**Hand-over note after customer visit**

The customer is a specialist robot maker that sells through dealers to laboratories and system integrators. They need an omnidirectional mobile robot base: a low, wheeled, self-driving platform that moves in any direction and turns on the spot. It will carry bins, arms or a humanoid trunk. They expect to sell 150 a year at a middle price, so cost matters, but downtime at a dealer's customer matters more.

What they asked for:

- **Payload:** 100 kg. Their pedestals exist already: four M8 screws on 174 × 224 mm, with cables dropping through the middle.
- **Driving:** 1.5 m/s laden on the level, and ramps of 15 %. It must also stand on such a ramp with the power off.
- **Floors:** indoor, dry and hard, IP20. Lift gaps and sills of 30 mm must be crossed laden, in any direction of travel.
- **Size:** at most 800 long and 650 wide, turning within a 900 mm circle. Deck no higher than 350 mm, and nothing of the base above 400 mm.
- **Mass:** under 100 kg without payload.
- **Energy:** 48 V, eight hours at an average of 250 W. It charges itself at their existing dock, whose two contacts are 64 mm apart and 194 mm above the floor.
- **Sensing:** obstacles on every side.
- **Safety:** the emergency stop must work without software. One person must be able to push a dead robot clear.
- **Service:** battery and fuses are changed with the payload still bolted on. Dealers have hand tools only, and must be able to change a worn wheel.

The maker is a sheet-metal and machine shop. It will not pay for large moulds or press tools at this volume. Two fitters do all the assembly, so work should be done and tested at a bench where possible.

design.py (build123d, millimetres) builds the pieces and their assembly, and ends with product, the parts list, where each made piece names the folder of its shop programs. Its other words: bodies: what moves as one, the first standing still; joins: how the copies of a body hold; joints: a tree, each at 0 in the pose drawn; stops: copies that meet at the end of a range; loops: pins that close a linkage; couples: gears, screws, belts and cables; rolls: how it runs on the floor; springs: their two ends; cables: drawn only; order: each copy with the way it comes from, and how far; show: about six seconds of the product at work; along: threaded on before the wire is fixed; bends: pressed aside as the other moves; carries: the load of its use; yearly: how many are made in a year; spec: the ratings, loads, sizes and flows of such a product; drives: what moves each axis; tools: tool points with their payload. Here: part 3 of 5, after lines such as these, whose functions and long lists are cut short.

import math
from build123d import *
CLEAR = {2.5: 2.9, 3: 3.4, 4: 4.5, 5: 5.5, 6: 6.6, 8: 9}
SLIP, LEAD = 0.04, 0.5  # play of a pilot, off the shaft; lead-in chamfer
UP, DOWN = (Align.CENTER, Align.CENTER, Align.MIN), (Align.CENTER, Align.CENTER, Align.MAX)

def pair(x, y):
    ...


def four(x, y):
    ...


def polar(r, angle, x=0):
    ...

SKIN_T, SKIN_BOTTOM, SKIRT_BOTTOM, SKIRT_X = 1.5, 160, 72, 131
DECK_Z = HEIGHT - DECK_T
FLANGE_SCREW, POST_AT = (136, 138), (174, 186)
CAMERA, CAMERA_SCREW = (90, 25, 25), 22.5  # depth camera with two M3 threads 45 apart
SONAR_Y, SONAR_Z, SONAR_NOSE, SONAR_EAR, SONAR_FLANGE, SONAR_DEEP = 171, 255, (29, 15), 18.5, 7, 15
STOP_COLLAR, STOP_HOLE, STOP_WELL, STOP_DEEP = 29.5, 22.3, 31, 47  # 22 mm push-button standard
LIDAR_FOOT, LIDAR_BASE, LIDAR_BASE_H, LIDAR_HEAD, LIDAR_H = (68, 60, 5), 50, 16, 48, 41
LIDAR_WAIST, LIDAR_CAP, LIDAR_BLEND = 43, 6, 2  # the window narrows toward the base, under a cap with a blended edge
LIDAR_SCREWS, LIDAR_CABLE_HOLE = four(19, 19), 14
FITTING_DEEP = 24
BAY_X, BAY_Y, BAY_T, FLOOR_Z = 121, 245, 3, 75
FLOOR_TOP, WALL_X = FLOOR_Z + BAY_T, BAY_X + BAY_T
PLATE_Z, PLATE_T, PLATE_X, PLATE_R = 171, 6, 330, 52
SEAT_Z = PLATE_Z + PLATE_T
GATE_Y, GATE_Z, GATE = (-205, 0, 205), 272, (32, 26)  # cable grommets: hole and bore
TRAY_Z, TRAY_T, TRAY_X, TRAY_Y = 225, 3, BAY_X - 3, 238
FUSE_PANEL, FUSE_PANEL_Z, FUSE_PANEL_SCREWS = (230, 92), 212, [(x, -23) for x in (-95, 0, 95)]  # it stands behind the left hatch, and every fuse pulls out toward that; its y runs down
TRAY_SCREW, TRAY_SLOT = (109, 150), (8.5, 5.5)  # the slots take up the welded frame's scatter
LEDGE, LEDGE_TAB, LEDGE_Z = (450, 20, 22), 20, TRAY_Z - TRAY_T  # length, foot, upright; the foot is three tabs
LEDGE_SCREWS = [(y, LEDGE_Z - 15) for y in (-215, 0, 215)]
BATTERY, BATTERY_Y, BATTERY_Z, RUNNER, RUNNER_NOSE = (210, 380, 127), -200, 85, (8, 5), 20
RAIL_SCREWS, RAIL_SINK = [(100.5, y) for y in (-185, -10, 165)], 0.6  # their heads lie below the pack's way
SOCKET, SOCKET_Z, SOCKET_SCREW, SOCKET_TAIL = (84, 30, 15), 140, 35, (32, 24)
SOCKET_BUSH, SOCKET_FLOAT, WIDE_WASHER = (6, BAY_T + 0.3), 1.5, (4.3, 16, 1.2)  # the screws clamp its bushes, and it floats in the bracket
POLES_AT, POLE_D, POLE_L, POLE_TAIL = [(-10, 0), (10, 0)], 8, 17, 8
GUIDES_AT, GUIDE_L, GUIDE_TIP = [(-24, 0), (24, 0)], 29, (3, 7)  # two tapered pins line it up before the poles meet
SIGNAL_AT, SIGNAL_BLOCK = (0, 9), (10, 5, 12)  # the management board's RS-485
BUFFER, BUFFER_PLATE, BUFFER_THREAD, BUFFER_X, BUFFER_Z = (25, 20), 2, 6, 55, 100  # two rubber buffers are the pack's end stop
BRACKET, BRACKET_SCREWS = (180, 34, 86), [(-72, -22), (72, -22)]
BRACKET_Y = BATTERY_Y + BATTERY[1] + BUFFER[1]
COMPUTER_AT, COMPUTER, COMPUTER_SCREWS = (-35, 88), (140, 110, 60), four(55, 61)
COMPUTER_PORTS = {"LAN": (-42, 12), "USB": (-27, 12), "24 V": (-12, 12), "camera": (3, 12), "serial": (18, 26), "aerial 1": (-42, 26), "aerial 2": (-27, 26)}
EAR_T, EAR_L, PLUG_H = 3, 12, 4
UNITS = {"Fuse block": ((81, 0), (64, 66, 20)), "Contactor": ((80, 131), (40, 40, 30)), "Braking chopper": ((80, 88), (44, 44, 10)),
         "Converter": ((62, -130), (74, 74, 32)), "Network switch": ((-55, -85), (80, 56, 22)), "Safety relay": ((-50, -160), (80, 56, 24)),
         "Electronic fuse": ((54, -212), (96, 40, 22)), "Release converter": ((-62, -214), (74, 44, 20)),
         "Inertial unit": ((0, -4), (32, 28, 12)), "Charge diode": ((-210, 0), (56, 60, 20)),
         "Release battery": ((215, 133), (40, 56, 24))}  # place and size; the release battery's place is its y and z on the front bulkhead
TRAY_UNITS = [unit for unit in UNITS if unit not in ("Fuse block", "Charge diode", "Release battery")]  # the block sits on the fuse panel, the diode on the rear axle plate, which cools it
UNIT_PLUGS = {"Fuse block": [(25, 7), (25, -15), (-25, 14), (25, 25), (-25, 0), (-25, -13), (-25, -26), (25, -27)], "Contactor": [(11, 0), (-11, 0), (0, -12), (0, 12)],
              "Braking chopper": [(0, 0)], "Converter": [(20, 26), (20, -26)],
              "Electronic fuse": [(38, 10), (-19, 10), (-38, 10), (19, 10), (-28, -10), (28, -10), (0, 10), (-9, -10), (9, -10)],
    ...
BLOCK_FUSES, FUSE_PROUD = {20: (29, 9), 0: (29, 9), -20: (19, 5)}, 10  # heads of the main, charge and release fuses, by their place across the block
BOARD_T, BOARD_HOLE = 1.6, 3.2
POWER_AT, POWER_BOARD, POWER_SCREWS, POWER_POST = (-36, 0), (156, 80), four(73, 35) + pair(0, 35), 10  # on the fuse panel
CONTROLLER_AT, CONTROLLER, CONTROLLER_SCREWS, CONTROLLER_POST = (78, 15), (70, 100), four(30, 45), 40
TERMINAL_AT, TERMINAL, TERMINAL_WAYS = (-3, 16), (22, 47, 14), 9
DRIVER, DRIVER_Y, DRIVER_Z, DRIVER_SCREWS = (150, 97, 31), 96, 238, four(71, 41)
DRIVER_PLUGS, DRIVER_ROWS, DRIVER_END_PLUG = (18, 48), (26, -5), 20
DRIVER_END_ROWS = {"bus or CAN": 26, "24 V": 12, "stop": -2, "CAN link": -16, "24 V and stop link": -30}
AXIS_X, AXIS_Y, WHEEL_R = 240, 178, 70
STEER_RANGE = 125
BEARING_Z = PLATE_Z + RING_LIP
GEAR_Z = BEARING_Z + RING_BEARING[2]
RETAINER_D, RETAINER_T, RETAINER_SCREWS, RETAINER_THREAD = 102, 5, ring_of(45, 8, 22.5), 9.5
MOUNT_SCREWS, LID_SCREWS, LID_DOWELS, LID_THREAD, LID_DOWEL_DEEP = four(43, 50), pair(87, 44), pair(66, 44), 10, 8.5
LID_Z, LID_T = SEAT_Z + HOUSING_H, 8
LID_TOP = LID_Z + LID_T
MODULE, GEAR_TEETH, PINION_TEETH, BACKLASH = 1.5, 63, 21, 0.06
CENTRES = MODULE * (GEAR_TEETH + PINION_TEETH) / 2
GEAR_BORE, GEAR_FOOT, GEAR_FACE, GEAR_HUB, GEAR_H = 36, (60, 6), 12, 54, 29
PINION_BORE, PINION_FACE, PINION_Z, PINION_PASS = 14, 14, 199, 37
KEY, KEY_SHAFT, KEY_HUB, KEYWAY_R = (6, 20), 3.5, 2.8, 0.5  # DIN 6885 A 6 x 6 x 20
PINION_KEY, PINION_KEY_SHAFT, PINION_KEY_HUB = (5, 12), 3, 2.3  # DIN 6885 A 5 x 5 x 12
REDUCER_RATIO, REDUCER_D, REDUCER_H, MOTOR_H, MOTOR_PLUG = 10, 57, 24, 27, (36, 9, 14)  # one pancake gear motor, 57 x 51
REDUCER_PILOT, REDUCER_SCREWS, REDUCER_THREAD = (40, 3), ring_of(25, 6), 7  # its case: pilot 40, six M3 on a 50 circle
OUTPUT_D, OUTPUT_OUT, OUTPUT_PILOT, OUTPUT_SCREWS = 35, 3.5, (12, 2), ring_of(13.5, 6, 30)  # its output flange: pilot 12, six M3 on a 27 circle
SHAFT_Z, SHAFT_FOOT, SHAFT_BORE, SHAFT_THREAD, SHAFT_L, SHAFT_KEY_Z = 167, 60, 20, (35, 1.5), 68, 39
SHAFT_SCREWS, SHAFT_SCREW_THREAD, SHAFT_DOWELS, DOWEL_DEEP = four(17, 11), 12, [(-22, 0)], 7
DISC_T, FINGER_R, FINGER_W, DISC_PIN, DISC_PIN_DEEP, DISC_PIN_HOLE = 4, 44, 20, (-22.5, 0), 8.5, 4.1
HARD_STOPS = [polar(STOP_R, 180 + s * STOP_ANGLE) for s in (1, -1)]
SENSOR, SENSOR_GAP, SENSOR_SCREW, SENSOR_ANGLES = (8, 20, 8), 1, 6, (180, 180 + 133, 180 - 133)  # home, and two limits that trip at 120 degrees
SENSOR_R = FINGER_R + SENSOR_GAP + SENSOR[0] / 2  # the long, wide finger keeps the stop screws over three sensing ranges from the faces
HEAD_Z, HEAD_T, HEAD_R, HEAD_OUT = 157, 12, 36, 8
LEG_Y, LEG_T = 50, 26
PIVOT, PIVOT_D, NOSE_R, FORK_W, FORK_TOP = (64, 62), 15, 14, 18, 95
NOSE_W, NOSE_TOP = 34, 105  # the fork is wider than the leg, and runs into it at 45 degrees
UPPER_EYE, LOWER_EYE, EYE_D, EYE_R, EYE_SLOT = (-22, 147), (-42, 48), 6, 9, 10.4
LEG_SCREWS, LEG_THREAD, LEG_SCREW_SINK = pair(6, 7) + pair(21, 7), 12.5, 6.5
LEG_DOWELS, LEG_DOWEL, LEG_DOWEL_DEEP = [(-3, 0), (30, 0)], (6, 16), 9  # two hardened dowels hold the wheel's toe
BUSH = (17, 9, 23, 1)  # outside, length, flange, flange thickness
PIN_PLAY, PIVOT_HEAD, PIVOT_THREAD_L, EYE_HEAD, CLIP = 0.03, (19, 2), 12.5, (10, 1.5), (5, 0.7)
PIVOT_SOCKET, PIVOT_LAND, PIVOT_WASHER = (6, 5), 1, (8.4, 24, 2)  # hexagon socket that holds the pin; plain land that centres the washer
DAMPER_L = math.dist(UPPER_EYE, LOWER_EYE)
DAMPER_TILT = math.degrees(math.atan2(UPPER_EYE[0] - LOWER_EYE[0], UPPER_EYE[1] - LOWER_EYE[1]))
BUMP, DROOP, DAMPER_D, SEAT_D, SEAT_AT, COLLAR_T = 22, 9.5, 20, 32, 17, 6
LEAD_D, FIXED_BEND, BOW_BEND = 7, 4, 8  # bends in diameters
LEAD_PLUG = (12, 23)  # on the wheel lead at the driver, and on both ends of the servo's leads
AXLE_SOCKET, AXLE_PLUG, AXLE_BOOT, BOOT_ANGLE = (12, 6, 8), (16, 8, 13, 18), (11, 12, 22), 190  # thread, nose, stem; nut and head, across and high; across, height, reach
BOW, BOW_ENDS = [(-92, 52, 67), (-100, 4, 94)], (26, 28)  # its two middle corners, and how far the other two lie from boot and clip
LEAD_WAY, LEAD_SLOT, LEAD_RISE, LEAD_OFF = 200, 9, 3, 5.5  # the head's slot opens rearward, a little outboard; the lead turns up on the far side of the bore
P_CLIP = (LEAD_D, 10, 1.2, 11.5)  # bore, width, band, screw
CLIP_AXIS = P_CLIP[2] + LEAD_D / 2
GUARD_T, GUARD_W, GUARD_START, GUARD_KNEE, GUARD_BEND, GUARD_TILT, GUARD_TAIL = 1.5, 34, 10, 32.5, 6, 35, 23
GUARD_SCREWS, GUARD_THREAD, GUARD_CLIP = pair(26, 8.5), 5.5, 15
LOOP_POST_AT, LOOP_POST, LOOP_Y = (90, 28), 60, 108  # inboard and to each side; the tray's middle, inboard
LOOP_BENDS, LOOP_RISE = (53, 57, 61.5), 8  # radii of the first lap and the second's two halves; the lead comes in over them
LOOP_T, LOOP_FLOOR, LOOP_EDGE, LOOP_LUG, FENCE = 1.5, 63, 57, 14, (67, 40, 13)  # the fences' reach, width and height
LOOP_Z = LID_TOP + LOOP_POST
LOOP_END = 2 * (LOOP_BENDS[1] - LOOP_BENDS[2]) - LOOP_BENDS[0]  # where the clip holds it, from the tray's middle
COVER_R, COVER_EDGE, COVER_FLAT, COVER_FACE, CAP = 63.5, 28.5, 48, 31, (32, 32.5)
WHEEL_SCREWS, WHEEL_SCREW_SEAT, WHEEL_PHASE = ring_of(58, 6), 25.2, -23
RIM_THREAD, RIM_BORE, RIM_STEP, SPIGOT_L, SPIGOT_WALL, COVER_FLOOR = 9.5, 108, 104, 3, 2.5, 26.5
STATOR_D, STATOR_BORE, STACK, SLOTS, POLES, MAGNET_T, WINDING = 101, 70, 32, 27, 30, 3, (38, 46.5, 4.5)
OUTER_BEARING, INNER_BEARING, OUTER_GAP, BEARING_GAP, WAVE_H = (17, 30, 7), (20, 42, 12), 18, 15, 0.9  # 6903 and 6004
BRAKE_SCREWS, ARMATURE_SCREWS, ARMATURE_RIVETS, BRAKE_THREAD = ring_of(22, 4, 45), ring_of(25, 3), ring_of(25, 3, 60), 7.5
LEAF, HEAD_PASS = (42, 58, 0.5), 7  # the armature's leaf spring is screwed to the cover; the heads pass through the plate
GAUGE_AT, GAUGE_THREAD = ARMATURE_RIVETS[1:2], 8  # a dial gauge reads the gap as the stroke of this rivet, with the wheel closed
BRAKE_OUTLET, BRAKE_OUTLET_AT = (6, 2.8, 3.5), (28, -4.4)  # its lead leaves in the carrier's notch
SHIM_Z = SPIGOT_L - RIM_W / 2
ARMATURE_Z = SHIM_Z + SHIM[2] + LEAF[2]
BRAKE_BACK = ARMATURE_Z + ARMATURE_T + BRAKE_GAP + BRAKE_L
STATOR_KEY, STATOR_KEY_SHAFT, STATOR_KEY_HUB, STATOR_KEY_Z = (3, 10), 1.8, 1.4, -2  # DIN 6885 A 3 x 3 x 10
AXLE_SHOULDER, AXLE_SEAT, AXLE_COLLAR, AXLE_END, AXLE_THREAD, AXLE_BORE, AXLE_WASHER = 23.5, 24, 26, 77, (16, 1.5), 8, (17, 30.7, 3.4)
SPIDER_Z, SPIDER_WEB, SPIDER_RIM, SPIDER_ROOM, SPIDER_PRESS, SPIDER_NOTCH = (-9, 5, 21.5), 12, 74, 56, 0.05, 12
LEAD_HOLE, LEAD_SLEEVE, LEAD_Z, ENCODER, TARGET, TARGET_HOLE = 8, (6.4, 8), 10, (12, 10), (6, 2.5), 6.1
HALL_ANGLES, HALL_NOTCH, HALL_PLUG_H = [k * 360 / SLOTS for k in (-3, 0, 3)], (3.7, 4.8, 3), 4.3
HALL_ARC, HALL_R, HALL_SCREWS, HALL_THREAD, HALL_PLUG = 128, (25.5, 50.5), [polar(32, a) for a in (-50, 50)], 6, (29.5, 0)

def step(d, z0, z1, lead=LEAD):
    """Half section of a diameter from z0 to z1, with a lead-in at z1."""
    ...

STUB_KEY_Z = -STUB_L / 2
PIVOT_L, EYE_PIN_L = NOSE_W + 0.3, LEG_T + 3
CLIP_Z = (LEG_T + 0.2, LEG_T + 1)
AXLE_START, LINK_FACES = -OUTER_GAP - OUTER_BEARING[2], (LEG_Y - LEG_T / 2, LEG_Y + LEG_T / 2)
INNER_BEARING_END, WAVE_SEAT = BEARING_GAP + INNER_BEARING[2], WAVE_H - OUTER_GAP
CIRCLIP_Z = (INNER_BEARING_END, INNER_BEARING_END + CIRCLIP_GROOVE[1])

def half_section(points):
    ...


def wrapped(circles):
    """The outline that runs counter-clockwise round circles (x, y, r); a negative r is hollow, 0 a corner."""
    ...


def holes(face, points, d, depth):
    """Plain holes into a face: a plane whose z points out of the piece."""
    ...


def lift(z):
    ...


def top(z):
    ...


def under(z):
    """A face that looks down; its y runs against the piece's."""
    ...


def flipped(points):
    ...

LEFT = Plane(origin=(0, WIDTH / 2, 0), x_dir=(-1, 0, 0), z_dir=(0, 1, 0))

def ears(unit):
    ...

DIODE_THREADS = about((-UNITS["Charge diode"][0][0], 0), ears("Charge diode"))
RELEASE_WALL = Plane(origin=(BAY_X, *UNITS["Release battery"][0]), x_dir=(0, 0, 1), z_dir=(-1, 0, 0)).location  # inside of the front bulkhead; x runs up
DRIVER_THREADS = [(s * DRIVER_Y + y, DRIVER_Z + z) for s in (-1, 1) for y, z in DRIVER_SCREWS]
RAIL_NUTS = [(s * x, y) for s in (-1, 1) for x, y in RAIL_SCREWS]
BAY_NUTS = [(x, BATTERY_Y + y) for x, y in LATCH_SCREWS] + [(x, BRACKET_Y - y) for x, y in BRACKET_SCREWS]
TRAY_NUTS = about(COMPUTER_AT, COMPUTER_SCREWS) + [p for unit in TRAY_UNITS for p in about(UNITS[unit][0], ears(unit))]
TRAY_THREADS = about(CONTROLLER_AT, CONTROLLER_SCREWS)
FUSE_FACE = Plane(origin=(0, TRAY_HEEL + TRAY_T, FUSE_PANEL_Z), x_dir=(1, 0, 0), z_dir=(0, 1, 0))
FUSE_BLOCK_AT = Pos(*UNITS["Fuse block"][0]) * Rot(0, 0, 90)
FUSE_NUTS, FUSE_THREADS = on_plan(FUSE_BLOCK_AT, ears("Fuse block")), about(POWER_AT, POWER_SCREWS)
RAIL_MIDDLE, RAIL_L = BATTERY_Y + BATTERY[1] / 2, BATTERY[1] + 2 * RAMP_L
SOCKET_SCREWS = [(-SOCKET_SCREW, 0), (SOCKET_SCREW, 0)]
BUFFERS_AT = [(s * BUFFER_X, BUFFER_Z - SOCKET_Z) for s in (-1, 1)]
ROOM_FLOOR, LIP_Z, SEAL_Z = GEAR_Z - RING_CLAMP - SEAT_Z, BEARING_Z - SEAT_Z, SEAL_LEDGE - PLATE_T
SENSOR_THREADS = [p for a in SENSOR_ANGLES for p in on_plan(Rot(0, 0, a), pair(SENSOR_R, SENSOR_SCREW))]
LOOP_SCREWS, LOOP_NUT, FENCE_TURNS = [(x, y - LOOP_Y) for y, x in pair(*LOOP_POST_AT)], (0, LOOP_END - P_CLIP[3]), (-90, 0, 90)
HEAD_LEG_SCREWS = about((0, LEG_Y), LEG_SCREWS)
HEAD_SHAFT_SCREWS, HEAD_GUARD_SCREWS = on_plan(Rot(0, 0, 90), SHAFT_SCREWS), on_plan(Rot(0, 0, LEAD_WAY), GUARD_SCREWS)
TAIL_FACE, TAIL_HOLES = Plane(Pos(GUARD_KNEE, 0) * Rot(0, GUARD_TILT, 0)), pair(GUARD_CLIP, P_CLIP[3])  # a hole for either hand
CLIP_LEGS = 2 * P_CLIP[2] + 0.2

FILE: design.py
def make_reducer_output():
    with BuildPart() as output:
        revolve(half_section([(0, -OUTPUT_OUT), (OUTPUT_D / 2, -OUTPUT_OUT), (OUTPUT_D / 2, 8), (20, 8), (20, 14), (0, 14)]), Axis.Z)
        holes(under(-OUTPUT_OUT), [(0, 0)], OUTPUT_PILOT[0], OUTPUT_PILOT[1] + 0.5)
        holes(under(-OUTPUT_OUT), OUTPUT_SCREWS, 3, REDUCER_THREAD)
    return output.part


def make_reducer_input():
    with BuildPart() as sun:
        revolve(half_section([(0, 14.1), (14, 14.1), (14, 20), (4, 20), (4, REDUCER_H), (0, REDUCER_H)]), Axis.Z)
    return sun.part


def make_servo_case():
    with BuildPart() as case:
        Cylinder(REDUCER_D / 2, MOTOR_H, align=UP)
        chamfer(case.edges().group_by(Axis.Z)[-1], 2)
        with Locations((0, 0, MOTOR_PLUG[2])):  # power and encoder sockets
            Box(MOTOR_PLUG[0], 32, 14, align=(Align.MIN, Align.CENTER, Align.CENTER))
        revolve(half_section([(0, 0), (4.03, 0), (4.03, 2.9), (25, 2.9), (25, 18.1), (4.03, 18.1), (4.03, 23), (0, 23)]), Axis.Z, mode=Mode.SUBTRACT)
    return case.part


def make_servo_rotor():
    with BuildPart() as rotor:
        revolve(half_section([(0, 0), (4, 0), (4, 3), (24.5, 3), (24.5, 18), (4, 18), (4, 22), (0, 22)]), Axis.Z)
    return rotor.part


def make_limit_sensor():
    with BuildPart() as sensor:
        Box(*SENSOR, align=UP)
        fillet(sensor.edges().filter_by(Axis.Z), 1)
        holes(top(SENSOR[2]), pair(0, SENSOR_SCREW), CLEAR[3], SENSOR[2])
    return sensor.part


DRIVER_CASE = DRIVER[0] - 18


def make_servo_driver():
    with BuildPart() as driver:
        Box(*DRIVER[:2], EAR_T, align=UP)
        Box(DRIVER_CASE, *DRIVER[1:], align=UP)
        chamfer(driver.edges().group_by(Axis.Z)[-1], 1.5)
        with Locations(*[(s * x, y, DRIVER[2]) for s in (-1, 1) for x in DRIVER_PLUGS for y in DRIVER_ROWS]):
            Box(20, 11, PLUG_H, align=UP)
        with Locations(*[(0, y, DRIVER_END_PLUG) for y in DRIVER_END_ROWS.values()]):
            Box(DRIVER_CASE + 2 * PLUG_H, 12, 11)
        with Locations((0, -32, DRIVER[2])):
            with GridLocations(10, 0, 11, 1):
                Box(3, 20, 2, mode=Mode.SUBTRACT)
        holes(top(EAR_T), DRIVER_SCREWS, CLEAR[3], EAR_T)
    return driver.part


def make_unit(unit):
    """A cased unit with a fixing ear at each end and its sockets on top."""
    size = UNITS[unit][1]
    with BuildPart() as case:
        with BuildSketch():
            RectangleRounded(*size[:2], size[0] / 2 - 1 if unit == "Contactor" else 3)
        extrude(amount=size[2])
        chamfer(case.edges().group_by(Axis.Z)[-1], 1)
        with BuildSketch():
            RectangleRounded(size[0] + 2 * EAR_L, 16, 4)
        extrude(amount=EAR_T)
        with Locations(*[(x, y, size[2]) for x, y in UNIT_PLUGS[unit]]):
            Box(10, 9, PLUG_H, align=UP)
        holes(top(EAR_T), ears(unit), CLEAR[4], EAR_T)
    return case.part


def make_fuse_block():
    with BuildPart() as block:
        add(make_unit("Fuse block"))
        for y, size in BLOCK_FUSES.items():
            with Locations((0, y, UNITS["Fuse block"][1][2])):
                Box(*size, FUSE_PROUD, align=UP)
    return block.part


def make_computer():
    with BuildPart() as computer:
        Box(*COMPUTER, align=UP)
        fillet(computer.edges().group_by(Axis.Z)[-1], 2.5)
        Box(COMPUTER[0] - 10, COMPUTER[1] + 2 * EAR_L, EAR_T, align=UP)
        with Locations(*[(x, -COMPUTER[1] / 2, z) for x, z in COMPUTER_PORTS.values()]):
            Box(12, 2 * PLUG_H, 8)
        holes(top(EAR_T), COMPUTER_SCREWS, CLEAR[4], EAR_T)
    return computer.part


def make_payload_terminal():
    with BuildPart() as terminal:
        Box(*TERMINAL, align=UP)
        chamfer(terminal.edges().group_by(Axis.Z)[-1], 1)
        holes(Plane.YZ.offset(TERMINAL[0] / 2), [(5.08 * (k - TERMINAL_WAYS // 2), 6) for k in range(TERMINAL_WAYS)], 3, 8)
    return terminal.part


def make_battery():
    width, length, high = BATTERY
    nose = Plane(origin=(0, length, SOCKET_Z - BATTERY_Z), x_dir=(1, 0, 0), z_dir=(0, 1, 0))
    with BuildPart() as battery:
        Box(width, length, high, align=(Align.CENTER, Align.MIN, Align.MIN))
        fillet(battery.edges().filter_by(Axis.Y).group_by(Axis.Z)[-1], 6)
        chamfer(battery.edges().filter_by(Axis.X).group_by(Axis.Y)[-1].sort_by(Axis.Z)[0], 2)
        with BuildSketch():  # runners, tapered at the nose
            Polygon((width / 2, 0), (width / 2 + RUNNER[0], 0), (width / 2 + RUNNER[0], length - RUNNER_NOSE), (width / 2, length - 2), align=None)
            mirror(about=Plane.YZ)
        extrude(amount=RUNNER[1], dir=(0, 0, 1))
        with BuildSketch(top(0.7 * high)):  # handle
            RectangleRounded(110, 72, 14)
            RectangleRounded(90, 54, 6, mode=Mode.SUBTRACT)
        extrude(amount=14)
        for points, deep in ((POLES_AT, POLE_L), (GUIDES_AT, GUIDE_L)):  # deep enough for the buffers to give
            holes(nose, points, POLE_D + SLIP, deep)
        with Locations(nose.location * Pos(*flipped([SIGNAL_AT])[0])):
            Box(SIGNAL_BLOCK[0] + 0.4, SIGNAL_BLOCK[1] + 0.4, SIGNAL_BLOCK[2], align=DOWN, mode=Mode.SUBTRACT)
    return battery.part


def make_battery_socket():
    with BuildPart() as socket:
        Box(*SOCKET, align=UP)
        chamfer(socket.edges().group_by(Axis.Z)[-1], 1.5)
        with BuildSketch():
            RectangleRounded(*SOCKET_TAIL, 3)
        extrude(amount=-POLE_TAIL)
        with Locations((*SIGNAL_AT, SOCKET[2])):
            Box(*SIGNAL_BLOCK, align=UP)
        with Locations(*SOCKET_SCREWS):
            Cylinder(SOCKET_BUSH[0] / 2, SOCKET_BUSH[1], align=DOWN)
        for points, pin in ((POLES_AT, make_socket_pin()), (GUIDES_AT, make_guide_pin())):  # the pins are moulded in
            with Locations(*points):
                add(pin, mode=Mode.SUBTRACT)
        holes(under(-SOCKET_BUSH[1]), SOCKET_SCREWS, 4, 13)
    return socket.part


def make_guide_pin():
    tip, end = GUIDE_TIP, SOCKET[2] + GUIDE_L
    with BuildPart() as pin:
        revolve(half_section([(0, 0), (POLE_D / 2, 0), (POLE_D / 2, end - tip[1]), (tip[0] / 2, end), (0, end)]), Axis.Z)
        Cylinder(POLE_D / 2 + 1.5, SOCKET[2] / 2, align=UP)
    return pin.part


def make_socket_pin():
    with BuildPart() as pin:
        revolve(half_section([(0, -POLE_TAIL), *step(POLE_D, -POLE_TAIL, SOCKET[2] + POLE_L, 1.5), (0, SOCKET[2] + POLE_L)]), Axis.Z)
        Cylinder(POLE_D / 2 + 1.5, SOCKET[2] / 2, align=UP)
    return pin.part


LIDAR_TOP = [(0, 0, LIDAR_HEAD / 2)] + [(4 - LIDAR_BASE / 2, y, 4) for y in (13, -13)]


def make_lidar():
    with BuildPart() as lidar:
        with BuildSketch():
            RectangleRounded(LIDAR_BASE, LIDAR_BASE, 5)
        extrude(amount=LIDAR_BASE_H)
        with Locations((0, 0, LIDAR_BASE_H)):
            Cone(LIDAR_WAIST / 2, LIDAR_HEAD / 2 - 0.5, LIDAR_H - LIDAR_CAP - LIDAR_BASE_H, align=UP)
        with BuildSketch(top(LIDAR_H)):
            add(wrapped(LIDAR_TOP))
        extrude(amount=-LIDAR_CAP)
        fillet(lidar.edges().group_by(Axis.Z)[-1], LIDAR_BLEND)
        with BuildSketch(top(LIDAR_BASE_H)):  # the blind side behind the window
            add(wrapped(LIDAR_TOP))
            split(bisect_by=Plane.YZ.offset(-LIDAR_HEAD / 8), keep=Keep.BOTTOM)
        extrude(amount=LIDAR_H - LIDAR_CAP - LIDAR_BASE_H)
        Cylinder(5, 12, align=DOWN)
        holes(under(0), LIDAR_SCREWS, 3, 7)
    return lidar.part


def make_camera():
    with BuildPart() as camera:
        with BuildSketch():
            SlotOverall(*CAMERA[:2])
        extrude(amount=-CAMERA[2])
        holes(top(0), [(x, 0) for x in (-29, -4, 14, 29)], 9, 0.6)
        holes(under(-CAMERA[2]), [(-CAMERA_SCREW, 0), (CAMERA_SCREW, 0)], 3, 6)
    return camera.part


def make_sonar():
    with BuildPart() as sonar:
        with BuildSketch():
            SlotOverall(*SONAR_NOSE)
        extrude(amount=SKIN_T + 1)
        with BuildSketch():
            SlotOverall(2 * SONAR_EAR + 8, SONAR_NOSE[1] + 3)
        extrude(amount=-SONAR_FLANGE)
        Box(SONAR_NOSE[0] - 3, SONAR_NOSE[1], SONAR_DEEP, align=DOWN)
        holes(top(SKIN_T + 1), [(-7, 0), (7, 0)], 11, 0.6)
        holes(top(0), [(-SONAR_EAR, 0), (SONAR_EAR, 0)], 2.5, SONAR_FLANGE)
    return sonar.part

def make_stop_body():
    with BuildPart() as body:
        revolve(half_section([(0, -13), (11, -13), (11, 0), (STOP_COLLAR / 2, 0), (STOP_COLLAR / 2, 13), (9.15, 13), (9.15, 5), (0, 5)]), Axis.Z)
    return body.part


def make_stop_head():
    with BuildPart() as head:
        revolve(half_section([(0, 10), (9, 10), (9, 18.5), (20, 18.5), (20, 29), (0, 30)]), Axis.Z)
        fillet(head.edges().filter_by(GeomType.CIRCLE).group_by(SortBy.RADIUS)[-1], 2.5)
    return head.part


def make_stop_contacts():
    with BuildPart() as contacts:
        with Locations((0, 0, -13)):
            Box(STOP_COLLAR, STOP_COLLAR, 6, align=DOWN)
            with GridLocations(10, 0, 2, 1):
                Box(9.7, 38, STOP_DEEP - 13, align=DOWN)
    return contacts.part


def make_fitting(kind):
    """A panel fitting with an M22 barrel; z = 0 is the panel's outside."""
    high = 7 if kind == "Antenna" else 3
    with BuildPart() as fitting:
        Cylinder(16 if kind == "Antenna" else 13, high, align=UP)
        chamfer(fitting.edges().group_by(Axis.Z)[-1], 1.5)
        Cylinder(11, FITTING_DEEP, align=DOWN)
        with BuildSketch(top(high)):
            if kind == "Network port":
                Rectangle(12, 9)
            elif kind == "USB port":
                Rectangle(13, 6)
            elif kind == "Main switch":
                Rectangle(2.5, 10)
            else:
                Circle(9)
                Circle(8.3, mode=Mode.SUBTRACT)
                if kind not in ("Push button", "Antenna"):
                    with PolarLocations(4.5, 4 if kind == "Stop port" else 2):
                        Circle(1.3 if kind == "Stop port" else 2)
        extrude(amount=-1 if kind in ("Push button", "Antenna") else -9, mode=Mode.SUBTRACT)
    return fitting.part


# ---- Where every copy sits, on which body, and in which order it goes in
# All screws of the wheel modules, the frame and the deck posts are set with medium threadlocker.
SCREWS = {"Post screw": ("ISO10642", 6, 20), "Deck screw": ("ISO10642", 5, 12), "Edge screw": ("ISO4762", 3, 6), "Hatch screw": ("ISO7380", 3, 5),
          "Unit screw": ("ISO4762", 4, 8), "Driver screw": ("ISO4762", 3, 6), "Board screw": ("ISO7380", 3, 6), "Rail screw": ("ISO10642", 4, 12), "Bracket screw": ("ISO4762", 5, 8),
          "Panel screw": ("ISO7380", 4, 8), "Bright lidar screw": ("ISO7380", 4, 10), "Lidar foot screw": ("ISO7380", 4, 10), "Lidar screw": ("ISO10642", 3, 10),
          "Sonar screw": ("ISO7380", 2.5, 8), "Cradle screw": ("ISO7380", 2.5, 6), "Holder screw": ("ISO7380", 3, 8), "Contact screw": ("ISO10642", 3, 12), "Socket screw": ("ISO4762", 4, 12),
          "Retainer screw": ("ISO10642", 4, 12), "Reducer screw": ("ISO10642", 3, 14), "Flange screw": ("ISO10642", 3, 10), "Pinion screw": ("ISO7380", 5, 10),
          "Lid screw": ("ISO4762", 5, 16), "Stop screw": ("ISO4762", 5, 8), "Limit sensor screw": ("ISO4762", 3, 14), "Module screw": ("ISO4762", 6, 50),
          "Head screw": ("ISO10642", 6, 20), "Leg screw": ("ISO4762", 6, 16), "Guard screw": ("ISO7380", 3, 6), "Set screw": ("ISO4026", 4, 4),
          "Wheel screw": ("ISO4762", 4, 10), "Brake screw": ("ISO10642", 3, 10), "Tray screw": ("ISO4762", 4, 10), "Buffer screw": ("ISO4762", 6, 8), "Contact stud": ("ISO10642", 5, 25),
          "Armature screw": ("ISO7380", 3, 6), "Gauge plug": ("ISO4026", 4, 6), "Fuse panel screw": ("ISO10642", 4, 10)}
PLACES, BODIES, JOINS, JOINTS, COUPLES, LOOPS, STOPS, SPRINGS, BENDS, DRIVES, CABLES, TYRES = {}, {"frame": []}, [], [], [], [], [], [], [], [], [], []
FLIP, HERE = Rot(180, 0, 0), Location()


def fit(piece, place, body="frame"):
    PLACES.setdefault(piece, []).append(place)
    name = f"{piece}-{len(PLACES[piece])}"
    BODIES.setdefault(body, []).append(name)
    return name


def point(place, x=0, y=0, z=0):
    return [round(v, 4) for v in (place * Pos(x, y, z)).position]


def way(place, x=0, y=0, z=1):
    return [round(b - a, 4) for a, b in zip(point(place), point(place, x, y, z))]


def put(copies, place, travel):
    """A step of assembly: the copies come from the +z side of place."""
    return {"put": [copies] if isinstance(copies, str) else copies, "from": way(place), "travel": travel}


def fasten(piece, face, points, body="frame", travel=None):
    """One step that puts a screw, nut or pin at each point of a face."""
    return put([fit(piece, face * Pos(p), body) for p in points], face, travel or SCREWS[piece][2] + 8)


def join(a, others, how):
    JOINS.extend([a, b, how] for b in ([others] if isinstance(others, str) else others))


def clinch(sheet, m, face, points, body="frame"):
    """One step that presses nuts in from behind a sheet; face is that side, seen as if from the front."""
    nuts = fasten(f"Clinch nut M{m}", face * FLIP, flipped(points), body, 10)
    join(sheet, nuts["put"], "press")  # the sheet flows into each nut's undercut
    return nuts


def group(name, first, steps, place, travel):
    return [{"group": name, "steps": [{"put": [first] if isinstance(first, str) else first}] + steps}, put("@" + name, place, travel)]


def cable(d, finish, corners, bodies=("frame",), place=HERE, bends=(3.4,)):
    """A cable through corner points; bodies gives each corner's body and bends its radius in diameters, the last of each holding for the rest."""
    spots = [Vector(point(place, *p)) for p in corners]
    ways = [(b - a).normalized() for a, b in zip(spots, spots[1:])]
    through = [(0, spots[0], ways[0])]
    for k, (before, after) in enumerate(zip(ways, ways[1:]), 1):
        reach = bends[min(k, len(bends) - 1)] * d * math.tan(math.radians(before.get_angle(after)) / 2)
        through += [(k, spots[k] - before * reach, before), (k, spots[k] + after * reach, after)] if reach > 0.3 else [(k, spots[k], after)]
    through.append((len(ways), spots[-1], ways[-1]))
    through = through[:1] + [b for a, b in zip(through, through[1:]) if (b[1] - a[1]).length > 0.5]  # bends that meet share a point
    CABLES.append({"d": d, "finish": finish, "through": [[bodies[min(k, len(bodies) - 1)], [round(v, 2) for v in p], [round(v, 3) for v in w]] for k, p, w in through]})


def swing_angle(stroke):
    """The link's turn from ride height when the damper is shorter by stroke."""
    a, b = math.dist(PIVOT, UPPER_EYE), math.dist(PIVOT, LOWER_EYE)
    spread = [math.acos((a * a + b * b - length ** 2) / (2 * a * b)) for length in (DAMPER_L, DAMPER_L - stroke)]
    return round(math.degrees(spread[0] - spread[1]), 2)


def steering_unit(corner, at):
    """at: on the steering axis at the floor, x inboard. Gives the housing and the steps that follow it."""
    carrier, pinion_body, rotor_body = f"{corner} carrier", f"{corner} pinion", f"{corner} servo rotor"
    lid_top, motor_at = at * lift(LID_TOP), at * Pos(CENTRES, 0, LID_TOP)
    servo_at = motor_at * lift(REDUCER_H)  # its sockets look inboard
    housing, lid, seal = fit("Steering housing", at * lift(SEAT_Z)), fit("Steering lid", at * lift(LID_Z)), fit("Shaft seal", at * lift(SEAT_Z + SEAL_Z))
    rings = [fit("Steering bearing outer ring", at * lift(BEARING_Z)), fit("Steering bearing inner ring", at * lift(BEARING_Z), carrier)]
    shaft, gear = fit("Steering shaft", at * lift(SHAFT_Z), carrier), fit("Steering gear", at * lift(GEAR_Z), carrier)
    disc, disc_pin = fit("Limit disc", at * lift(GEAR_Z + GEAR_H), carrier), fit("Disc pin", at * Pos(*DISC_PIN, GEAR_Z + GEAR_H - DISC_PIN_DEEP), carrier)
    pinion_at = at * Pos(CENTRES, 0, PINION_Z)
    stub_at = pinion_at * lift(PINION_FACE)
    key_at = at * Pos(GEAR_BORE / 2 - KEY_SHAFT, 0, SHAFT_Z + SHAFT_KEY_Z) * Rot(0, 90, 0)
    pinion_key_at = stub_at * Pos(PINION_BORE / 2 - PINION_KEY_SHAFT, 0, STUB_KEY_Z) * Rot(0, 90, 0)
    key, pinion_key = fit("Key", key_at, carrier), fit("Pinion key", pinion_key_at, pinion_body)
    shaft_dowels = fasten("Dowel", at * lift(SHAFT_Z + DOWEL_DEEP) * FLIP, SHAFT_DOWELS, carrier, 15)
    reducer = [fit("Reducer case", motor_at), fit("Reducer output", motor_at, pinion_body), fit("Reducer input", motor_at, rotor_body)]
    servo = [fit("Steering servo", servo_at), fit("Steering servo rotor", servo_at, rotor_body)]
    pinion = fit("Pinion", pinion_at, pinion_body)
    dowels = fasten("Lid dowel", at * lift(LID_Z - LID_DOWEL_DEEP), LID_DOWELS, travel=20)
    hard_stops = fasten("Stop screw", lid_top, HARD_STOPS)
    join(housing, dowels["put"] + [seal], "press")
    join(shaft, shaft_dowels["put"], "press")
    join(gear, disc_pin, "press")
    drive_steps = [put(reducer + servo, at, 15), fasten("Reducer screw", motor_at * lift(-LID_T) * FLIP, REDUCER_SCREWS), put(fit("Pinion shaft", stub_at, pinion_body), at * FLIP, 20),
                   fasten("Flange screw", stub_at * FLIP, OUTPUT_SCREWS, pinion_body, 30), put(pinion_key, pinion_key_at, 12), put(pinion, at * FLIP, 20),
                   fasten("Pinion washer", pinion_at * FLIP, [(0, 0)], pinion_body, 10), fasten("Pinion screw", pinion_at * FLIP * lift(1.2), [(0, 0)], pinion_body)]
    steps = [put(seal, at, 50), put(rings, at, 45), put(fit("Bearing retainer", at * lift(GEAR_Z)), at, 30), fasten("Retainer screw", at * lift(GEAR_Z + RETAINER_T), RETAINER_SCREWS, travel=35),
             dowels, put(shaft, at * FLIP, 75), shaft_dowels, {"put": [key], "path": [way(key_at, z=5), [0, 0, 50]]}, put(gear, at, 50), put(disc_pin, at, 25),
             *group(f"{corner} gear drive", lid, drive_steps, at, 50),
             fasten("Lid screw", lid_top, LID_SCREWS, travel=60), hard_stops, put(disc, at, 50), put(fit("Shaft nut", at * lift(GEAR_Z + GEAR_H + DISC_T), carrier), at, 45),
             put([fit("Limit sensor", lid_top * Rot(0, 0, a) * Pos(SENSOR_R, 0)) for a in SENSOR_ANGLES], at, 12), fasten("Limit sensor screw", lid_top * lift(SENSOR[2]), SENSOR_THREADS),
             fasten("Cable post", lid_top, pair(*LOOP_POST_AT), travel=60)]
    JOINTS.extend([{"name": f"{corner} steer", "type": "hinge", "on": "frame", "moves": carrier, "at": point(at, z=BEARING_Z), "axis": [0, 0, 1], "range": [-STEER_RANGE, STEER_RANGE]},
                   {"name": pinion_body, "type": "hinge", "on": "frame", "moves": pinion_body, "at": point(motor_at), "axis": [0, 0, 1]},
                   {"name": rotor_body, "type": "hinge", "on": "frame", "moves": rotor_body, "at": point(servo_at), "axis": [0, 0, 1]}])
    COUPLES.extend([{"follows": pinion_body, "drive": f"{corner} steer", "ratio": -GEAR_TEETH / PINION_TEETH, "between": [pinion, gear]},
                    {"follows": rotor_body, "drive": pinion_body, "ratio": REDUCER_RATIO, "between": [reducer[2], reducer[1]], "unit": True}])
    STOPS.extend({"joint": f"{corner} steer", "at": s * STEER_RANGE, "between": [disc, screw]} for s, screw in zip((1, -1), hard_stops["put"]))
    DRIVES.append({"joint": f"{corner} steer", "by": servo, "rated": 13, "peak": 39, "speed": 180, "brake": False})  # 5 and 14 N m x 3, less the gears' loss
    return housing, steps


def suspension(corner, at, hand):
    """at: on the steering axis at the floor, x toward the leg's nose; hand: the sign of inboard along y."""
    carrier, link_body, barrel_body, rod_body = (f"{corner} {name}" for name in ("carrier", "link", "damper", "damper rod"))
    flat = at * Pos(0, hand * LEG_Y, 0) * Rot(90, 0, 0)
    head_at = at * lift(HEAD_Z)

    def across(centre, inboard):
        return at * Pos(centre[0], hand * inboard, centre[1]) * Rot(-90 * hand, 0, 0)

    leg, link = fit("Leg", flat, carrier), fit("Swing link", flat, link_body)
    head = fit("Right head" if hand > 0 else "Left head", head_at, carrier)
    bush_places = [across(PIVOT, LEG_Y - FORK_W / 2), across(PIVOT, LEG_Y + FORK_W / 2) * FLIP]
    bushes = [fit("Pivot bush", place, carrier) for place in bush_places]
    dowels = fasten("Leg dowel", at * Pos(0, hand * LEG_Y, HEAD_Z - LEG_DOWEL_DEEP), LEG_DOWELS, carrier, 15)
    join(leg, bushes + dowels["put"], "press")
    damper_at = at * Pos(UPPER_EYE[0], hand * LEG_Y, UPPER_EYE[1]) * Rot(0, DAMPER_TILT, 0)
    damper = [fit("Damper body", damper_at, barrel_body), fit("Damper rod", damper_at * lift(-DAMPER_L), rod_body)]
    rubber = fit("Bump rubber", damper_at * lift(SEAT_AT - DAMPER_L), rod_body)
    BENDS.append([rubber, damper[0]])
    spring = fit("Spring", damper_at * lift(SEAT_AT - DAMPER_L), barrel_body)
    ring_at = damper_at * lift(-SEAT_AT) * Rot(0, 0, 180)
    ring_screw_at = ring_at * Pos(DAMPER_D / 2, 0, COLLAR_T / 2) * Rot(0, 90, 0)
    coil_over = [put(spring, damper_at, 100), put(fit("Preload ring", ring_at, barrel_body), damper_at, 30),
                 put([fit(piece, ring_screw_at, barrel_body) for piece in ("Ring screw", "Ring screw tip")], ring_screw_at, 12)]
    pin_at = across(PIVOT, LEG_Y - NOSE_W / 2)  # the nut runs up to the pin's shoulder and leaves the fork free
    steps = [dowels, *[{"put": [bush], "path": [way(place, z=BUSH[1] - 0.5), way(at, 30, 0, -20)]} for bush, place in zip(bushes, bush_places)],
             {"put": [link], "from": way(at, -0.6, 0, -0.8), "travel": 50}, put(fit("Pivot pin", pin_at, link_body), pin_at * FLIP, 50),
             fasten("Set screw", at * Pos(PIVOT[0], hand * LEG_Y, PIVOT[1] - (PIVOT_D - PIN_PLAY) / 2 - SCREWS["Set screw"][2]) * FLIP, [(0, 0)], link_body),
             fasten("Pivot washer", pin_at * lift(PIVOT_L), [(0, 0)], link_body, 20), fasten("Pivot nut", pin_at * lift(PIVOT_L + PIVOT_WASHER[2]), [(0, 0)], link_body, 20),
             *group(f"{corner} coil-over", damper + [rubber], coil_over, damper_at * Rot(0, -90, 0), 50)]
    for eye, body in ((UPPER_EYE, carrier), (LOWER_EYE, link_body)):
        clip_at = across(eye, LINK_FACES[0] + CLIP_Z[0] + 0.05)
        steps += [put(fit("Damper pin", across(eye, LINK_FACES[0]), body), across(eye, 0) * FLIP, 40), put(fit("Pin clip", clip_at, body), clip_at * Rot(0, -90, 0), 15)]
    steps += [put(head, at, 15), fasten("Leg screw", head_at * lift(HEAD_T - LEG_SCREW_SINK), [(x, hand * y) for x, y in HEAD_LEG_SCREWS], carrier, 30)]
    axis = way(at, 0, 1, 0)
    JOINTS.extend([{"name": f"{corner} swing", "type": "hinge", "on": carrier, "moves": link_body, "at": point(across(PIVOT, LEG_Y)), "axis": axis, "range": [swing_angle(-DROOP), swing_angle(BUMP)]},
                   {"name": f"{corner} damper eye", "type": "hinge", "on": carrier, "moves": barrel_body, "at": point(damper_at), "axis": axis},
                   {"name": f"{corner} damper stroke", "type": "slide", "on": barrel_body, "moves": rod_body, "at": point(damper_at), "axis": way(damper_at), "range": [-DROOP, BUMP]}])
    LOOPS.append({"between": [rod_body, link_body], "at": point(across(LOWER_EYE, LEG_Y)), "axis": axis})
    STOPS.extend({"joint": f"{corner} swing", "at": swing_angle(stroke), "between": damper} for stroke in (-DROOP, BUMP))
    SPRINGS.append({"copy": spring, "from": [barrel_body, point(damper_at, z=-SEAT_AT)], "to": [rod_body, point(damper_at, z=SEAT_AT - DAMPER_L)]})
    return group(f"{corner} suspension", leg, steps, at * FLIP, 140) + [fasten("Head screw", head_at * FLIP, HEAD_SHAFT_SCREWS, carrier, 140)]


def p_clip(place, body="frame"):
    """Steps that screw a P-clip to a clinch nut; the lead runs along the y of place, and the nut lies toward +x."""
    screw_at = place * Pos(P_CLIP[3], 0, CLIP_LEGS)
    return [put(fit("Cable clip", place, body), place, 15), fasten("Small washer", screw_at, [(0, 0)], body, 10), fasten("Unit screw", screw_at * lift(0.8), [(0, 0)], body)]


def lead_fittings(corner, at, hand):
    """The wheel lead is threaded up the shaft by its straight plug; then guard, clip and grommet close round it."""
    carrier, guard_at, shaft_top = f"{corner} carrier", at * Rot(0, 0, hand * LEAD_WAY) * lift(HEAD_Z), at * lift(SHAFT_Z + SHAFT_L)
    guard, clip_at = fit("Cable guard", guard_at, carrier), guard_at * TAIL_FACE.location * Pos(GUARD_CLIP, 0) * Rot(0, 0, -90 * hand)  # its screw lies inboard, furthest from the tyre
    return [*group(f"{corner} guard", guard, [clinch(guard, 4, clip_at * lift(-GUARD_T), [(P_CLIP[3], 0)], carrier), *p_clip(clip_at, carrier)], at * FLIP, 140),
            fasten("Guard screw", guard_at * lift(-GUARD_T) * FLIP, GUARD_SCREWS, carrier, 140), put(fit("Lead grommet", shaft_top, carrier), at, 60)]


def loop_tray(corner, at, hand):
    """It goes on once the corner is in the frame, and the lead is laid round it."""
    tray_at = at * Rot(0, 0, 90 - 90 * hand) * Pos(0, LOOP_Y, LOOP_Z)
    tray = fit("Loop tray", tray_at)
    return [*group(f"{corner} loop tray", tray, [clinch(tray, 4, tray_at, [LOOP_NUT])], at, 30), fasten("Unit screw", tray_at * lift(LOOP_T), LOOP_SCREWS, travel=30),
            *p_clip(tray_at * Pos(0, LOOP_END, LOOP_T) * Rot(0, 0, -90))]


def hub_motor(corner, at):
    """at: the middle of the wheel, z inboard, x toward the pivot."""
    link_body, wheel = f"{corner} link", f"{corner} wheel"
    turned = at * Rot(0, 0, WHEEL_PHASE)
    axle, carrier, encoder = fit("Axle", at, link_body), fit("Stator carrier", at, link_body), fit("Wheel encoder", at * lift(AXLE_START), link_body)
    stator = [fit("Stator", at, link_body), fit("Stator winding", at, link_body)]
    outer = [fit("Outer bearing inner ring", at * lift(AXLE_START), link_body), fit("Outer bearing outer ring", at * lift(AXLE_START), wheel)]
    inner = [fit("Inner bearing inner ring", at * lift(BEARING_GAP), link_body), fit("Inner bearing outer ring", at * lift(BEARING_GAP), wheel)]
    rim, tyre, magnets = fit("Rim", turned, wheel), fit("Tyre", turned, wheel), fit("Magnet ring", turned, wheel)
    outer_cover, inner_cover = fit("Outer cover", turned * FLIP, wheel), fit("Inner cover", turned, wheel)
    target = fit("Encoder magnet", at * FLIP * lift(COVER_FLOOR), wheel)
    key_at = at * Pos(INNER_BEARING[0] / 2 - KEY_SHAFT, 0, LEG_Y) * Rot(0, 90, 0)
    stator_key_at = at * Pos(STATOR_BORE / 2 - STATOR_KEY_SHAFT, 0, STATOR_KEY_Z) * Rot(0, 90, 0)
    sleeve_at = at * Pos(AXLE_COLLAR / 2 - LEAD_SLEEVE[1], 0, LEAD_Z) * Rot(0, 90, 0)
    sleeve, socket = fit("Lead sleeve", sleeve_at, link_body), fit("Axle socket", at * lift(AXLE_END), link_body)  # the motor's own wires end at the socket, and never move
    join(axle, carrier, "press")
    join(axle, [encoder, sleeve, socket], "glue")
    join(carrier, stator[0], "glue")
    join(tyre, rim, "overmould")
    join(rim, magnets, "glue")
    join(outer_cover, target, "glue")
    join(outer_cover, outer[1], "press")  # the turning rings are tight; the standing ones slide on the axle
    join(inner_cover, inner[1], "press")
    brake_at, armature_at = at * lift(BRAKE_BACK), turned * lift(ARMATURE_Z)
    stator_steps = [put(socket, at, 12), put(sleeve, sleeve_at, 12), put(carrier, at * FLIP, 50), put(fit("Stator key", stator_key_at, link_body), stator_key_at, 10),
                    put(stator, at * FLIP, 50), put(fit("Brake", brake_at, link_body), at * FLIP, 45), fasten("Brake screw", at * lift(SPIDER_WEB), BRAKE_SCREWS, link_body, 80),
                    put(fit("Hall board", at * lift(SPIDER_Z[2]), link_body), at, 70), fasten("Board screw", at * lift(SPIDER_Z[2] + BOARD_T), HALL_SCREWS, link_body, 70),
                    *group(f"{corner} inner cover", inner_cover, [put(inner, at, 25), put(fit("Circlip", turned * lift(CIRCLIP_Z[0]), wheel), at, 12)], at, 70), put(encoder, at * FLIP, 15)]
    cover_steps = [put(target, at, 20), put(outer, at, 15), fasten("Brake shim", turned * lift(SHIM_Z), ARMATURE_SCREWS, wheel, 10),
                   put([fit("Brake armature", armature_at, wheel), fit("Brake leaf", armature_at * lift(-LEAF[2]), wheel)], at, 15), fasten("Armature screw", armature_at, ARMATURE_SCREWS, wheel)]
    steps = [put(tyre, at, 50),  # it is moulded in place on the rim
             put(magnets, at, 45),
             *group(f"{corner} stator", axle, stator_steps, at, 60),  # a mandrel through the rim's open side leads the axle, against the magnets' pull
             fasten("Wheel screw", turned * lift(WHEEL_SCREW_SEAT), WHEEL_SCREWS, wheel, 70), put(fit("Wave washer", at * lift(-OUTER_GAP), link_body), at * FLIP, 15),
             *group(f"{corner} outer cover", outer_cover, cover_steps, at * FLIP, 20), fasten("Wheel screw", turned * FLIP * lift(WHEEL_SCREW_SEAT), WHEEL_SCREWS, wheel),
             fasten("Gauge plug", turned * FLIP * lift(COVER_FACE), GAUGE_AT, wheel), put(fit("Axle sleeve", at * lift(INNER_BEARING_END), link_body), at, 60), put(fit("Key", key_at, link_body), key_at, 70)]
    JOINTS.append({"name": wheel, "type": "hinge", "on": link_body, "moves": wheel, "at": point(at), "axis": [0, 1, 0]})
    DRIVES.append({"joint": wheel, "by": [stator[0], magnets], "rated": 6.5, "peak": 16, "speed": 1230, "brake": True})
    TYRES.append([wheel, tyre])
    start, level = AXLE_END - AXLE_SOCKET[2], LEAD_Z - 0.4
    *phases, hall, signal, brake = [polar(1.75, angle) for angle in (-55, 0, 55, 117.5, 180, -117.5)]  # they lie as under the wheel lead's jacket, 5.5 over all
    for (x, y), colour in zip(phases, ("yellow", "green", "blue")):
        cable(1.6, f"{colour} plastic", [(x, y, start), (x, y, level + x), (25, y, level + x), (WINDING[0] - 0.5, y, STACK / 2 + 3)], [link_body], at)
    cable(2, "black plastic", [(*hall, start), (*hall, level + hall[0]), (*HALL_PLUG, level + hall[0]), (*HALL_PLUG, SPIDER_Z[2] - HALL_PLUG_H)], [link_body], at)
    cable(1.6, "grey plastic", [(*signal, start), (*signal, AXLE_START + ENCODER[1])], [link_body], at)
    (x, y), z = BRAKE_OUTLET_AT, BRAKE_BACK + BRAKE_OUTLET[2] / 2
    cable(2, "red plastic", [(*brake, start), (*brake, level + brake[0]), (15, brake[1], level + brake[0]), (21, y, z), (x - BRAKE_OUTLET[0] / 2, y, z)], [link_body], at)
    return group(f"{corner} hub motor", rim, steps, at * FLIP, 150) + [
        fasten("Axle washer", at * lift(LINK_FACES[1]), [(0, 0)], link_body, 20), fasten("Axle nut", at * lift(LINK_FACES[1] + AXLE_WASHER[2]), [(0, 0)], link_body, 20)]


DRIVER_FACE, DRIVER_MIDDLE = WALL_X + DRIVER[2] + PLUG_H - AXIS_X, AXIS_Y - DRIVER_Y  # from a steering axis: toward the robot's end, and inboard
DRIVER_OUTER, DRIVER_INNER = (DRIVER_MIDDLE + side * DRIVER_PLUGS[1] for side in (-1, 1))
DRIVER_HIGH, DRIVER_LOW = (DRIVER_Z + row for row in DRIVER_ROWS)
SERVO_LEADS = ((5, "orange rubber", -1, DRIVER_HIGH), (4, "green rubber", 1, DRIVER_LOW))  # power and encoder: side of the servo, row of the driver


def wheel_lead(corner, at, hand):
    """From the driver's plug to the axle's; corners are (x, inboard, height), each with its body and its bend's radius."""
    (first, second, third), fixed, moving = LOOP_BENDS, FIXED_BEND * LEAD_D, BOW_BEND * LEAD_D
    carrier, link, plug = f"{corner} carrier", f"{corner} link", DRIVER_FACE + LEAD_PLUG[1]
    clip_z, low = LOOP_Z + LOOP_T + CLIP_AXIS, LOOP_Z + LOOP_T + LEAD_D / 2
    high, end, near, far = low + LOOP_RISE, LOOP_Y + LOOP_END, LOOP_Y - first, LOOP_Y - first + 2 * second
    held = [((plug, DRIVER_OUTER, DRIVER_HIGH), 0), ((plug + 10, DRIVER_OUTER, DRIVER_HIGH), fixed), ((-15, end, clip_z), fixed)]
    laps = [((third, end, clip_z), third - P_CLIP[1] / 2), ((third, far, low), third), ((-second, far, low), second), ((-second, near, low), second), ((first, near, low), first),
            ((first, LOOP_Y + first, high), first), ((-first, LOOP_Y + first, high), first), ((-first, math.sqrt(LOOP_Y ** 2 - first ** 2), high), first),
            ((0, 0, high), first)]  # 775 free from clip to grommet: 161 degrees of twist a metre, and no bend under 7.5 diameters
    off, tail = polar(-LEAD_OFF, LEAD_WAY), Rot(0, 0, LEAD_WAY) * lift(HEAD_Z) * TAIL_FACE.location
    clamped = [((0, 0, SHAFT_Z + 50), fixed), ((*off, SHAFT_Z + 30), fixed), ((*off, HEAD_Z + LEAD_RISE), fixed), (point(tail, -CLIP_AXIS * math.tan(math.radians(GUARD_TILT / 2)), 0, CLIP_AXIS), fixed)]
    boot = Pos(0, AXLE_END + AXLE_BOOT[1], WHEEL_R) * Rot(0, -BOOT_ANGLE, 0)
    bow = [(p, moving) for p in (point(tail, GUARD_CLIP + P_CLIP[1] / 2 + BOW_ENDS[1], 0, CLIP_AXIS), *BOW[::-1], point(boot, AXLE_BOOT[2] + BOW_ENDS[0]), point(boot, AXLE_BOOT[2]))]
    corners, radii = zip(*held, *laps, *clamped, *bow)  # the bow is 215 long, and keeps over 7.5 diameters through the whole stroke
    bodies = ["frame"] * len(held + laps) + [carrier] * (len(clamped) + 2) + [link]
    cable(LEAD_D, "black rubber", [(x, hand * v, z) for x, v, z in corners], bodies, at, [r / LEAD_D for r in radii])


def module_leads(corner, at, hand):
    """From the corner's driver to its hub motor, servo and three sensors; points are (x, inboard, height). Gives the steps that plug them in."""
    def run(d, finish, corners):
        cable(d, finish, [(x, hand * v, z) for x, v, z in corners], place=at)

    def plug(piece, place):
        return put(fit(piece, place * Rot(0, 90, 0)), place * Rot(0, 90, 0), 15)

    wheel_lead(corner, at, hand)
    face, socket, z = DRIVER_FACE, CENTRES + MOTOR_PLUG[0], LID_TOP + REDUCER_H + MOTOR_PLUG[2]
    steps = [plug("Wheel plug", at * Pos(face, hand * DRIVER_OUTER, DRIVER_HIGH))]
    for d, finish, side, row in SERVO_LEADS:
        x, start, end = -hand * side * MOTOR_PLUG[1], socket + LEAD_PLUG[1], face + LEAD_PLUG[1]
        run(d, finish, [(x, start, z), (x, start + 32 + x / 2, z), (end + 8, DRIVER_INNER, row), (end, DRIVER_INNER, row)])
        steps += [plug("Servo plug", at * Pos(x, hand * socket, z) * Rot(0, 0, 90 * hand)), plug("Servo plug", at * Pos(face, hand * DRIVER_INNER, row))]
    for k, (v, x) in enumerate(sorted((polar(SENSOR_R, angle) for angle in SENSOR_ANGLES), key=lambda p: (p[0] > 0, -p[1]))):
        start, level = DRIVER_OUTER + 4 * (k - 1), DRIVER_LOW + 7 + k
        round_servo = [(0, CENTRES - REDUCER_D / 2 - 8, level)] if x > 1 else []
        run(2.5, "grey plastic", [(face, start, DRIVER_LOW), (face + 12, start, DRIVER_LOW), *round_servo, (x, v, level), (x, v, LID_TOP + SENSOR[2])])
    return steps


ENDS = {"front": HERE, "rear": Rot(0, 0, 180)}
CORNERS = {"front right": ("front", 1), "front left": ("front", -1), "rear left": ("rear", 1), "rear right": ("rear", -1)}  # the rear modules' legs point back
OUTWARD = Plane.YZ.location

def frame():
    """Tenons locate the five plates; MIG fillets join them."""
    floor, steps, walls = fit("Bay floor", lift(FLOOR_Z)), [], []
    for name, end in ENDS.items():
        bulkhead, plate = fit("Bulkhead", end), fit("Axle plate", end * lift(PLATE_Z))
        join(bulkhead, [floor, plate], "weld")
        steps += group(f"{name} bulkhead", bulkhead, [clinch(bulkhead, 5, end * lift(DECK_Z - BAY_T), pair(*FLANGE_SCREW))], end * OUTWARD, 20) + [put(plate, end * OUTWARD, 40)]
    order = [{"put": [floor]}, clinch(floor, 4, lift(FLOOR_Z), RAIL_NUTS), clinch(floor, 5, lift(FLOOR_Z), BAY_NUTS)] + steps
    for end in ENDS.values():
        wall = end * OUTWARD * lift(WALL_X)
        order += [fasten("Servo driver", wall, [(y, DRIVER_Z) for y in (-DRIVER_Y, DRIVER_Y)], travel=220),
                  fasten("Driver screw", wall * lift(EAR_T), DRIVER_THREADS, travel=220), fasten("Deck post", end * lift(SEAT_Z), pair(*POST_AT), travel=130),
                  fasten("Post screw", end * lift(PLATE_Z) * FLIP, pair(*POST_AT))]
        walls.append(wall)
    bracket_at = Pos(0, BRACKET_Y, FLOOR_TOP) * Rot(0, 0, 180)
    socket_at = Pos(0, BRACKET_Y, SOCKET_Z) * Rot(90, 0, 0)
    buffers = [fit(piece, socket_at * Pos(p) * place) for p in BUFFERS_AT for piece, place in (("Buffer plate", HERE), ("Buffer rubber", HERE), ("Buffer plate", lift(BUFFER[1]) * FLIP))]
    socket = [fit("Battery socket", socket_at)] + [fit(pin, socket_at * Pos(p)) for pin, points in (("Socket pin", POLES_AT), ("Guide pin", GUIDES_AT)) for p in points]
    bushes_end = socket_at * lift(-SOCKET_BUSH[1]) * FLIP
    order += [put([fit("Battery rail", Pos(0, RAIL_MIDDLE, FLOOR_TOP) * end) for end in ENDS.values()], Rot(90, 0, 0), 500), fasten("Rail screw", lift(BATTERY_Z - RAIL_SINK), RAIL_NUTS, travel=240),
              put(fit("Socket bracket", bracket_at), HERE, 240), fasten("Bracket screw", bracket_at * lift(BAY_T), BRACKET_SCREWS, travel=240),
              put(buffers[:3], socket_at, 480), put(buffers[3:], socket_at, 480), fasten("Buffer screw", socket_at * lift(-BAY_T) * FLIP, flipped(BUFFERS_AT), travel=70),
              put(socket, socket_at, 480), fasten("Wide washer", bushes_end, SOCKET_SCREWS, travel=70), fasten("Socket screw", bushes_end * lift(WIDE_WASHER[2]), SOCKET_SCREWS, travel=70),
              put(fit("Charge diode", Pos(*UNITS["Charge diode"][0], SEAT_Z)), HERE, 130), fasten("Unit screw", ENDS["rear"] * lift(SEAT_Z + EAR_T), DIODE_THREADS, travel=130),
              put(fit("Release battery", RELEASE_WALL), LEFT.location, 80),
              {"put": [fit("Unit screw", RELEASE_WALL * Pos(*p, EAR_T)) for p in ears("Release battery")], "path": [[-14, 0, 0], [0, 60, 0]]}]
    for (name, end), wall in zip(ENDS.items(), walls):
        ledge = fit("Tray ledge", end * Pos(BAY_X, 0, LEDGE_Z) * Rot(180, 0, -90))
        nuts = [clinch(ledge, 4, end * lift(LEDGE_Z - TRAY_T), pair(*TRAY_SCREW)), clinch(ledge, 4, end * OUTWARD * lift(BAY_X - TRAY_T), LEDGE_SCREWS)]
        order += group(f"{name} ledge", ledge, nuts, end * OUTWARD * FLIP, 30) + [fasten("Unit screw", wall, LEDGE_SCREWS, travel=220)]
    tray = fit("Tray", lift(LEDGE_Z))
    fuses, controller_at = FUSE_FACE.location, Pos(*CONTROLLER_AT, TRAY_Z + CONTROLLER_POST)
    panel, power_at = fit("Fuse panel", fuses * lift(-TRAY_T)), fuses * Pos(*POWER_AT, POWER_POST)
    controller, terminal = fit("Controller board", controller_at), fit("Payload terminal", controller_at * Pos(*TERMINAL_AT, BOARD_T))
    join(controller, terminal, "solder")
    steps = [clinch(tray, 4, lift(LEDGE_Z), TRAY_NUTS), clinch(tray, 4, fuses * lift(-2 * TRAY_T), FUSE_PANEL_SCREWS),
             *group("fuse panel", panel, [clinch(panel, 4, fuses * lift(-TRAY_T), FUSE_NUTS)], fuses, 20), fasten("Fuse panel screw", fuses, FUSE_PANEL_SCREWS),
             put(fit("Fuse block", fuses * FUSE_BLOCK_AT), fuses, 10), fasten("Unit screw", fuses * lift(EAR_T), FUSE_NUTS, travel=40),
             fasten("Short standoff", fuses, FUSE_THREADS, travel=40), put(fit("Power board", power_at), fuses, 30), fasten("Board screw", power_at * lift(BOARD_T), POWER_SCREWS, travel=30),
             put(fit("Computer", Pos(*COMPUTER_AT, TRAY_Z)), HERE, 40),
             put([fit(unit, Pos(*UNITS[unit][0], TRAY_Z)) for unit in TRAY_UNITS], HERE, 70), fasten("Unit screw", lift(TRAY_Z + EAR_T), TRAY_NUTS, travel=70),
             fasten("Long standoff", lift(TRAY_Z), TRAY_THREADS, travel=70), *group("controller", controller, [put(terminal, HERE, 10)], HERE, 60),
             fasten("Board screw", controller_at * lift(BOARD_T), CONTROLLER_SCREWS, travel=60)]
    order += group("electrics tray", tray, steps, HERE, 140)
    order += [fasten("Wide washer", lift(TRAY_Z), four(*TRAY_SCREW), travel=90), fasten("Tray screw", lift(TRAY_Z + WIDE_WASHER[2]), four(*TRAY_SCREW), travel=90)]
    return order + [fasten("Grommet", wall, [(y, GATE_Z) for y in GATE_Y], travel=15) for wall in walls]


def wheel_modules():
    """Each corner is built and run on the bench, slid into its seat from the side, bolted from above and plugged in."""
    order = []
    for corner, (end, hand) in CORNERS.items():
        at = ENDS[end] * Pos(AXIS_X, -hand * AXIS_Y, 0)
        inboard, axle_end = at * Rot(0, 0, 90 * hand), at * Pos(0, hand * AXLE_END, WHEEL_R) * Rot(0, -BOOT_ANGLE, 0) * Rot(-90 * hand, 0, 0)
        housing, steps = steering_unit(corner, inboard)
        steps += suspension(corner, at, hand) + lead_fittings(corner, at, hand) + hub_motor(corner, at * lift(WHEEL_R) * Rot(-90 * hand, 0, 0))
        order += group(f"{corner} module", housing, steps + [put(fit("Axle plug", axle_end, f"{corner} link"), axle_end, 15)], at * Rot(90 * hand, 0, 0), 180)
        order += [fasten("Module screw", inboard * lift(LID_TOP), MOUNT_SCREWS, travel=130), *module_leads(corner, at, hand), *loop_tray(corner, at, hand)]
    return order
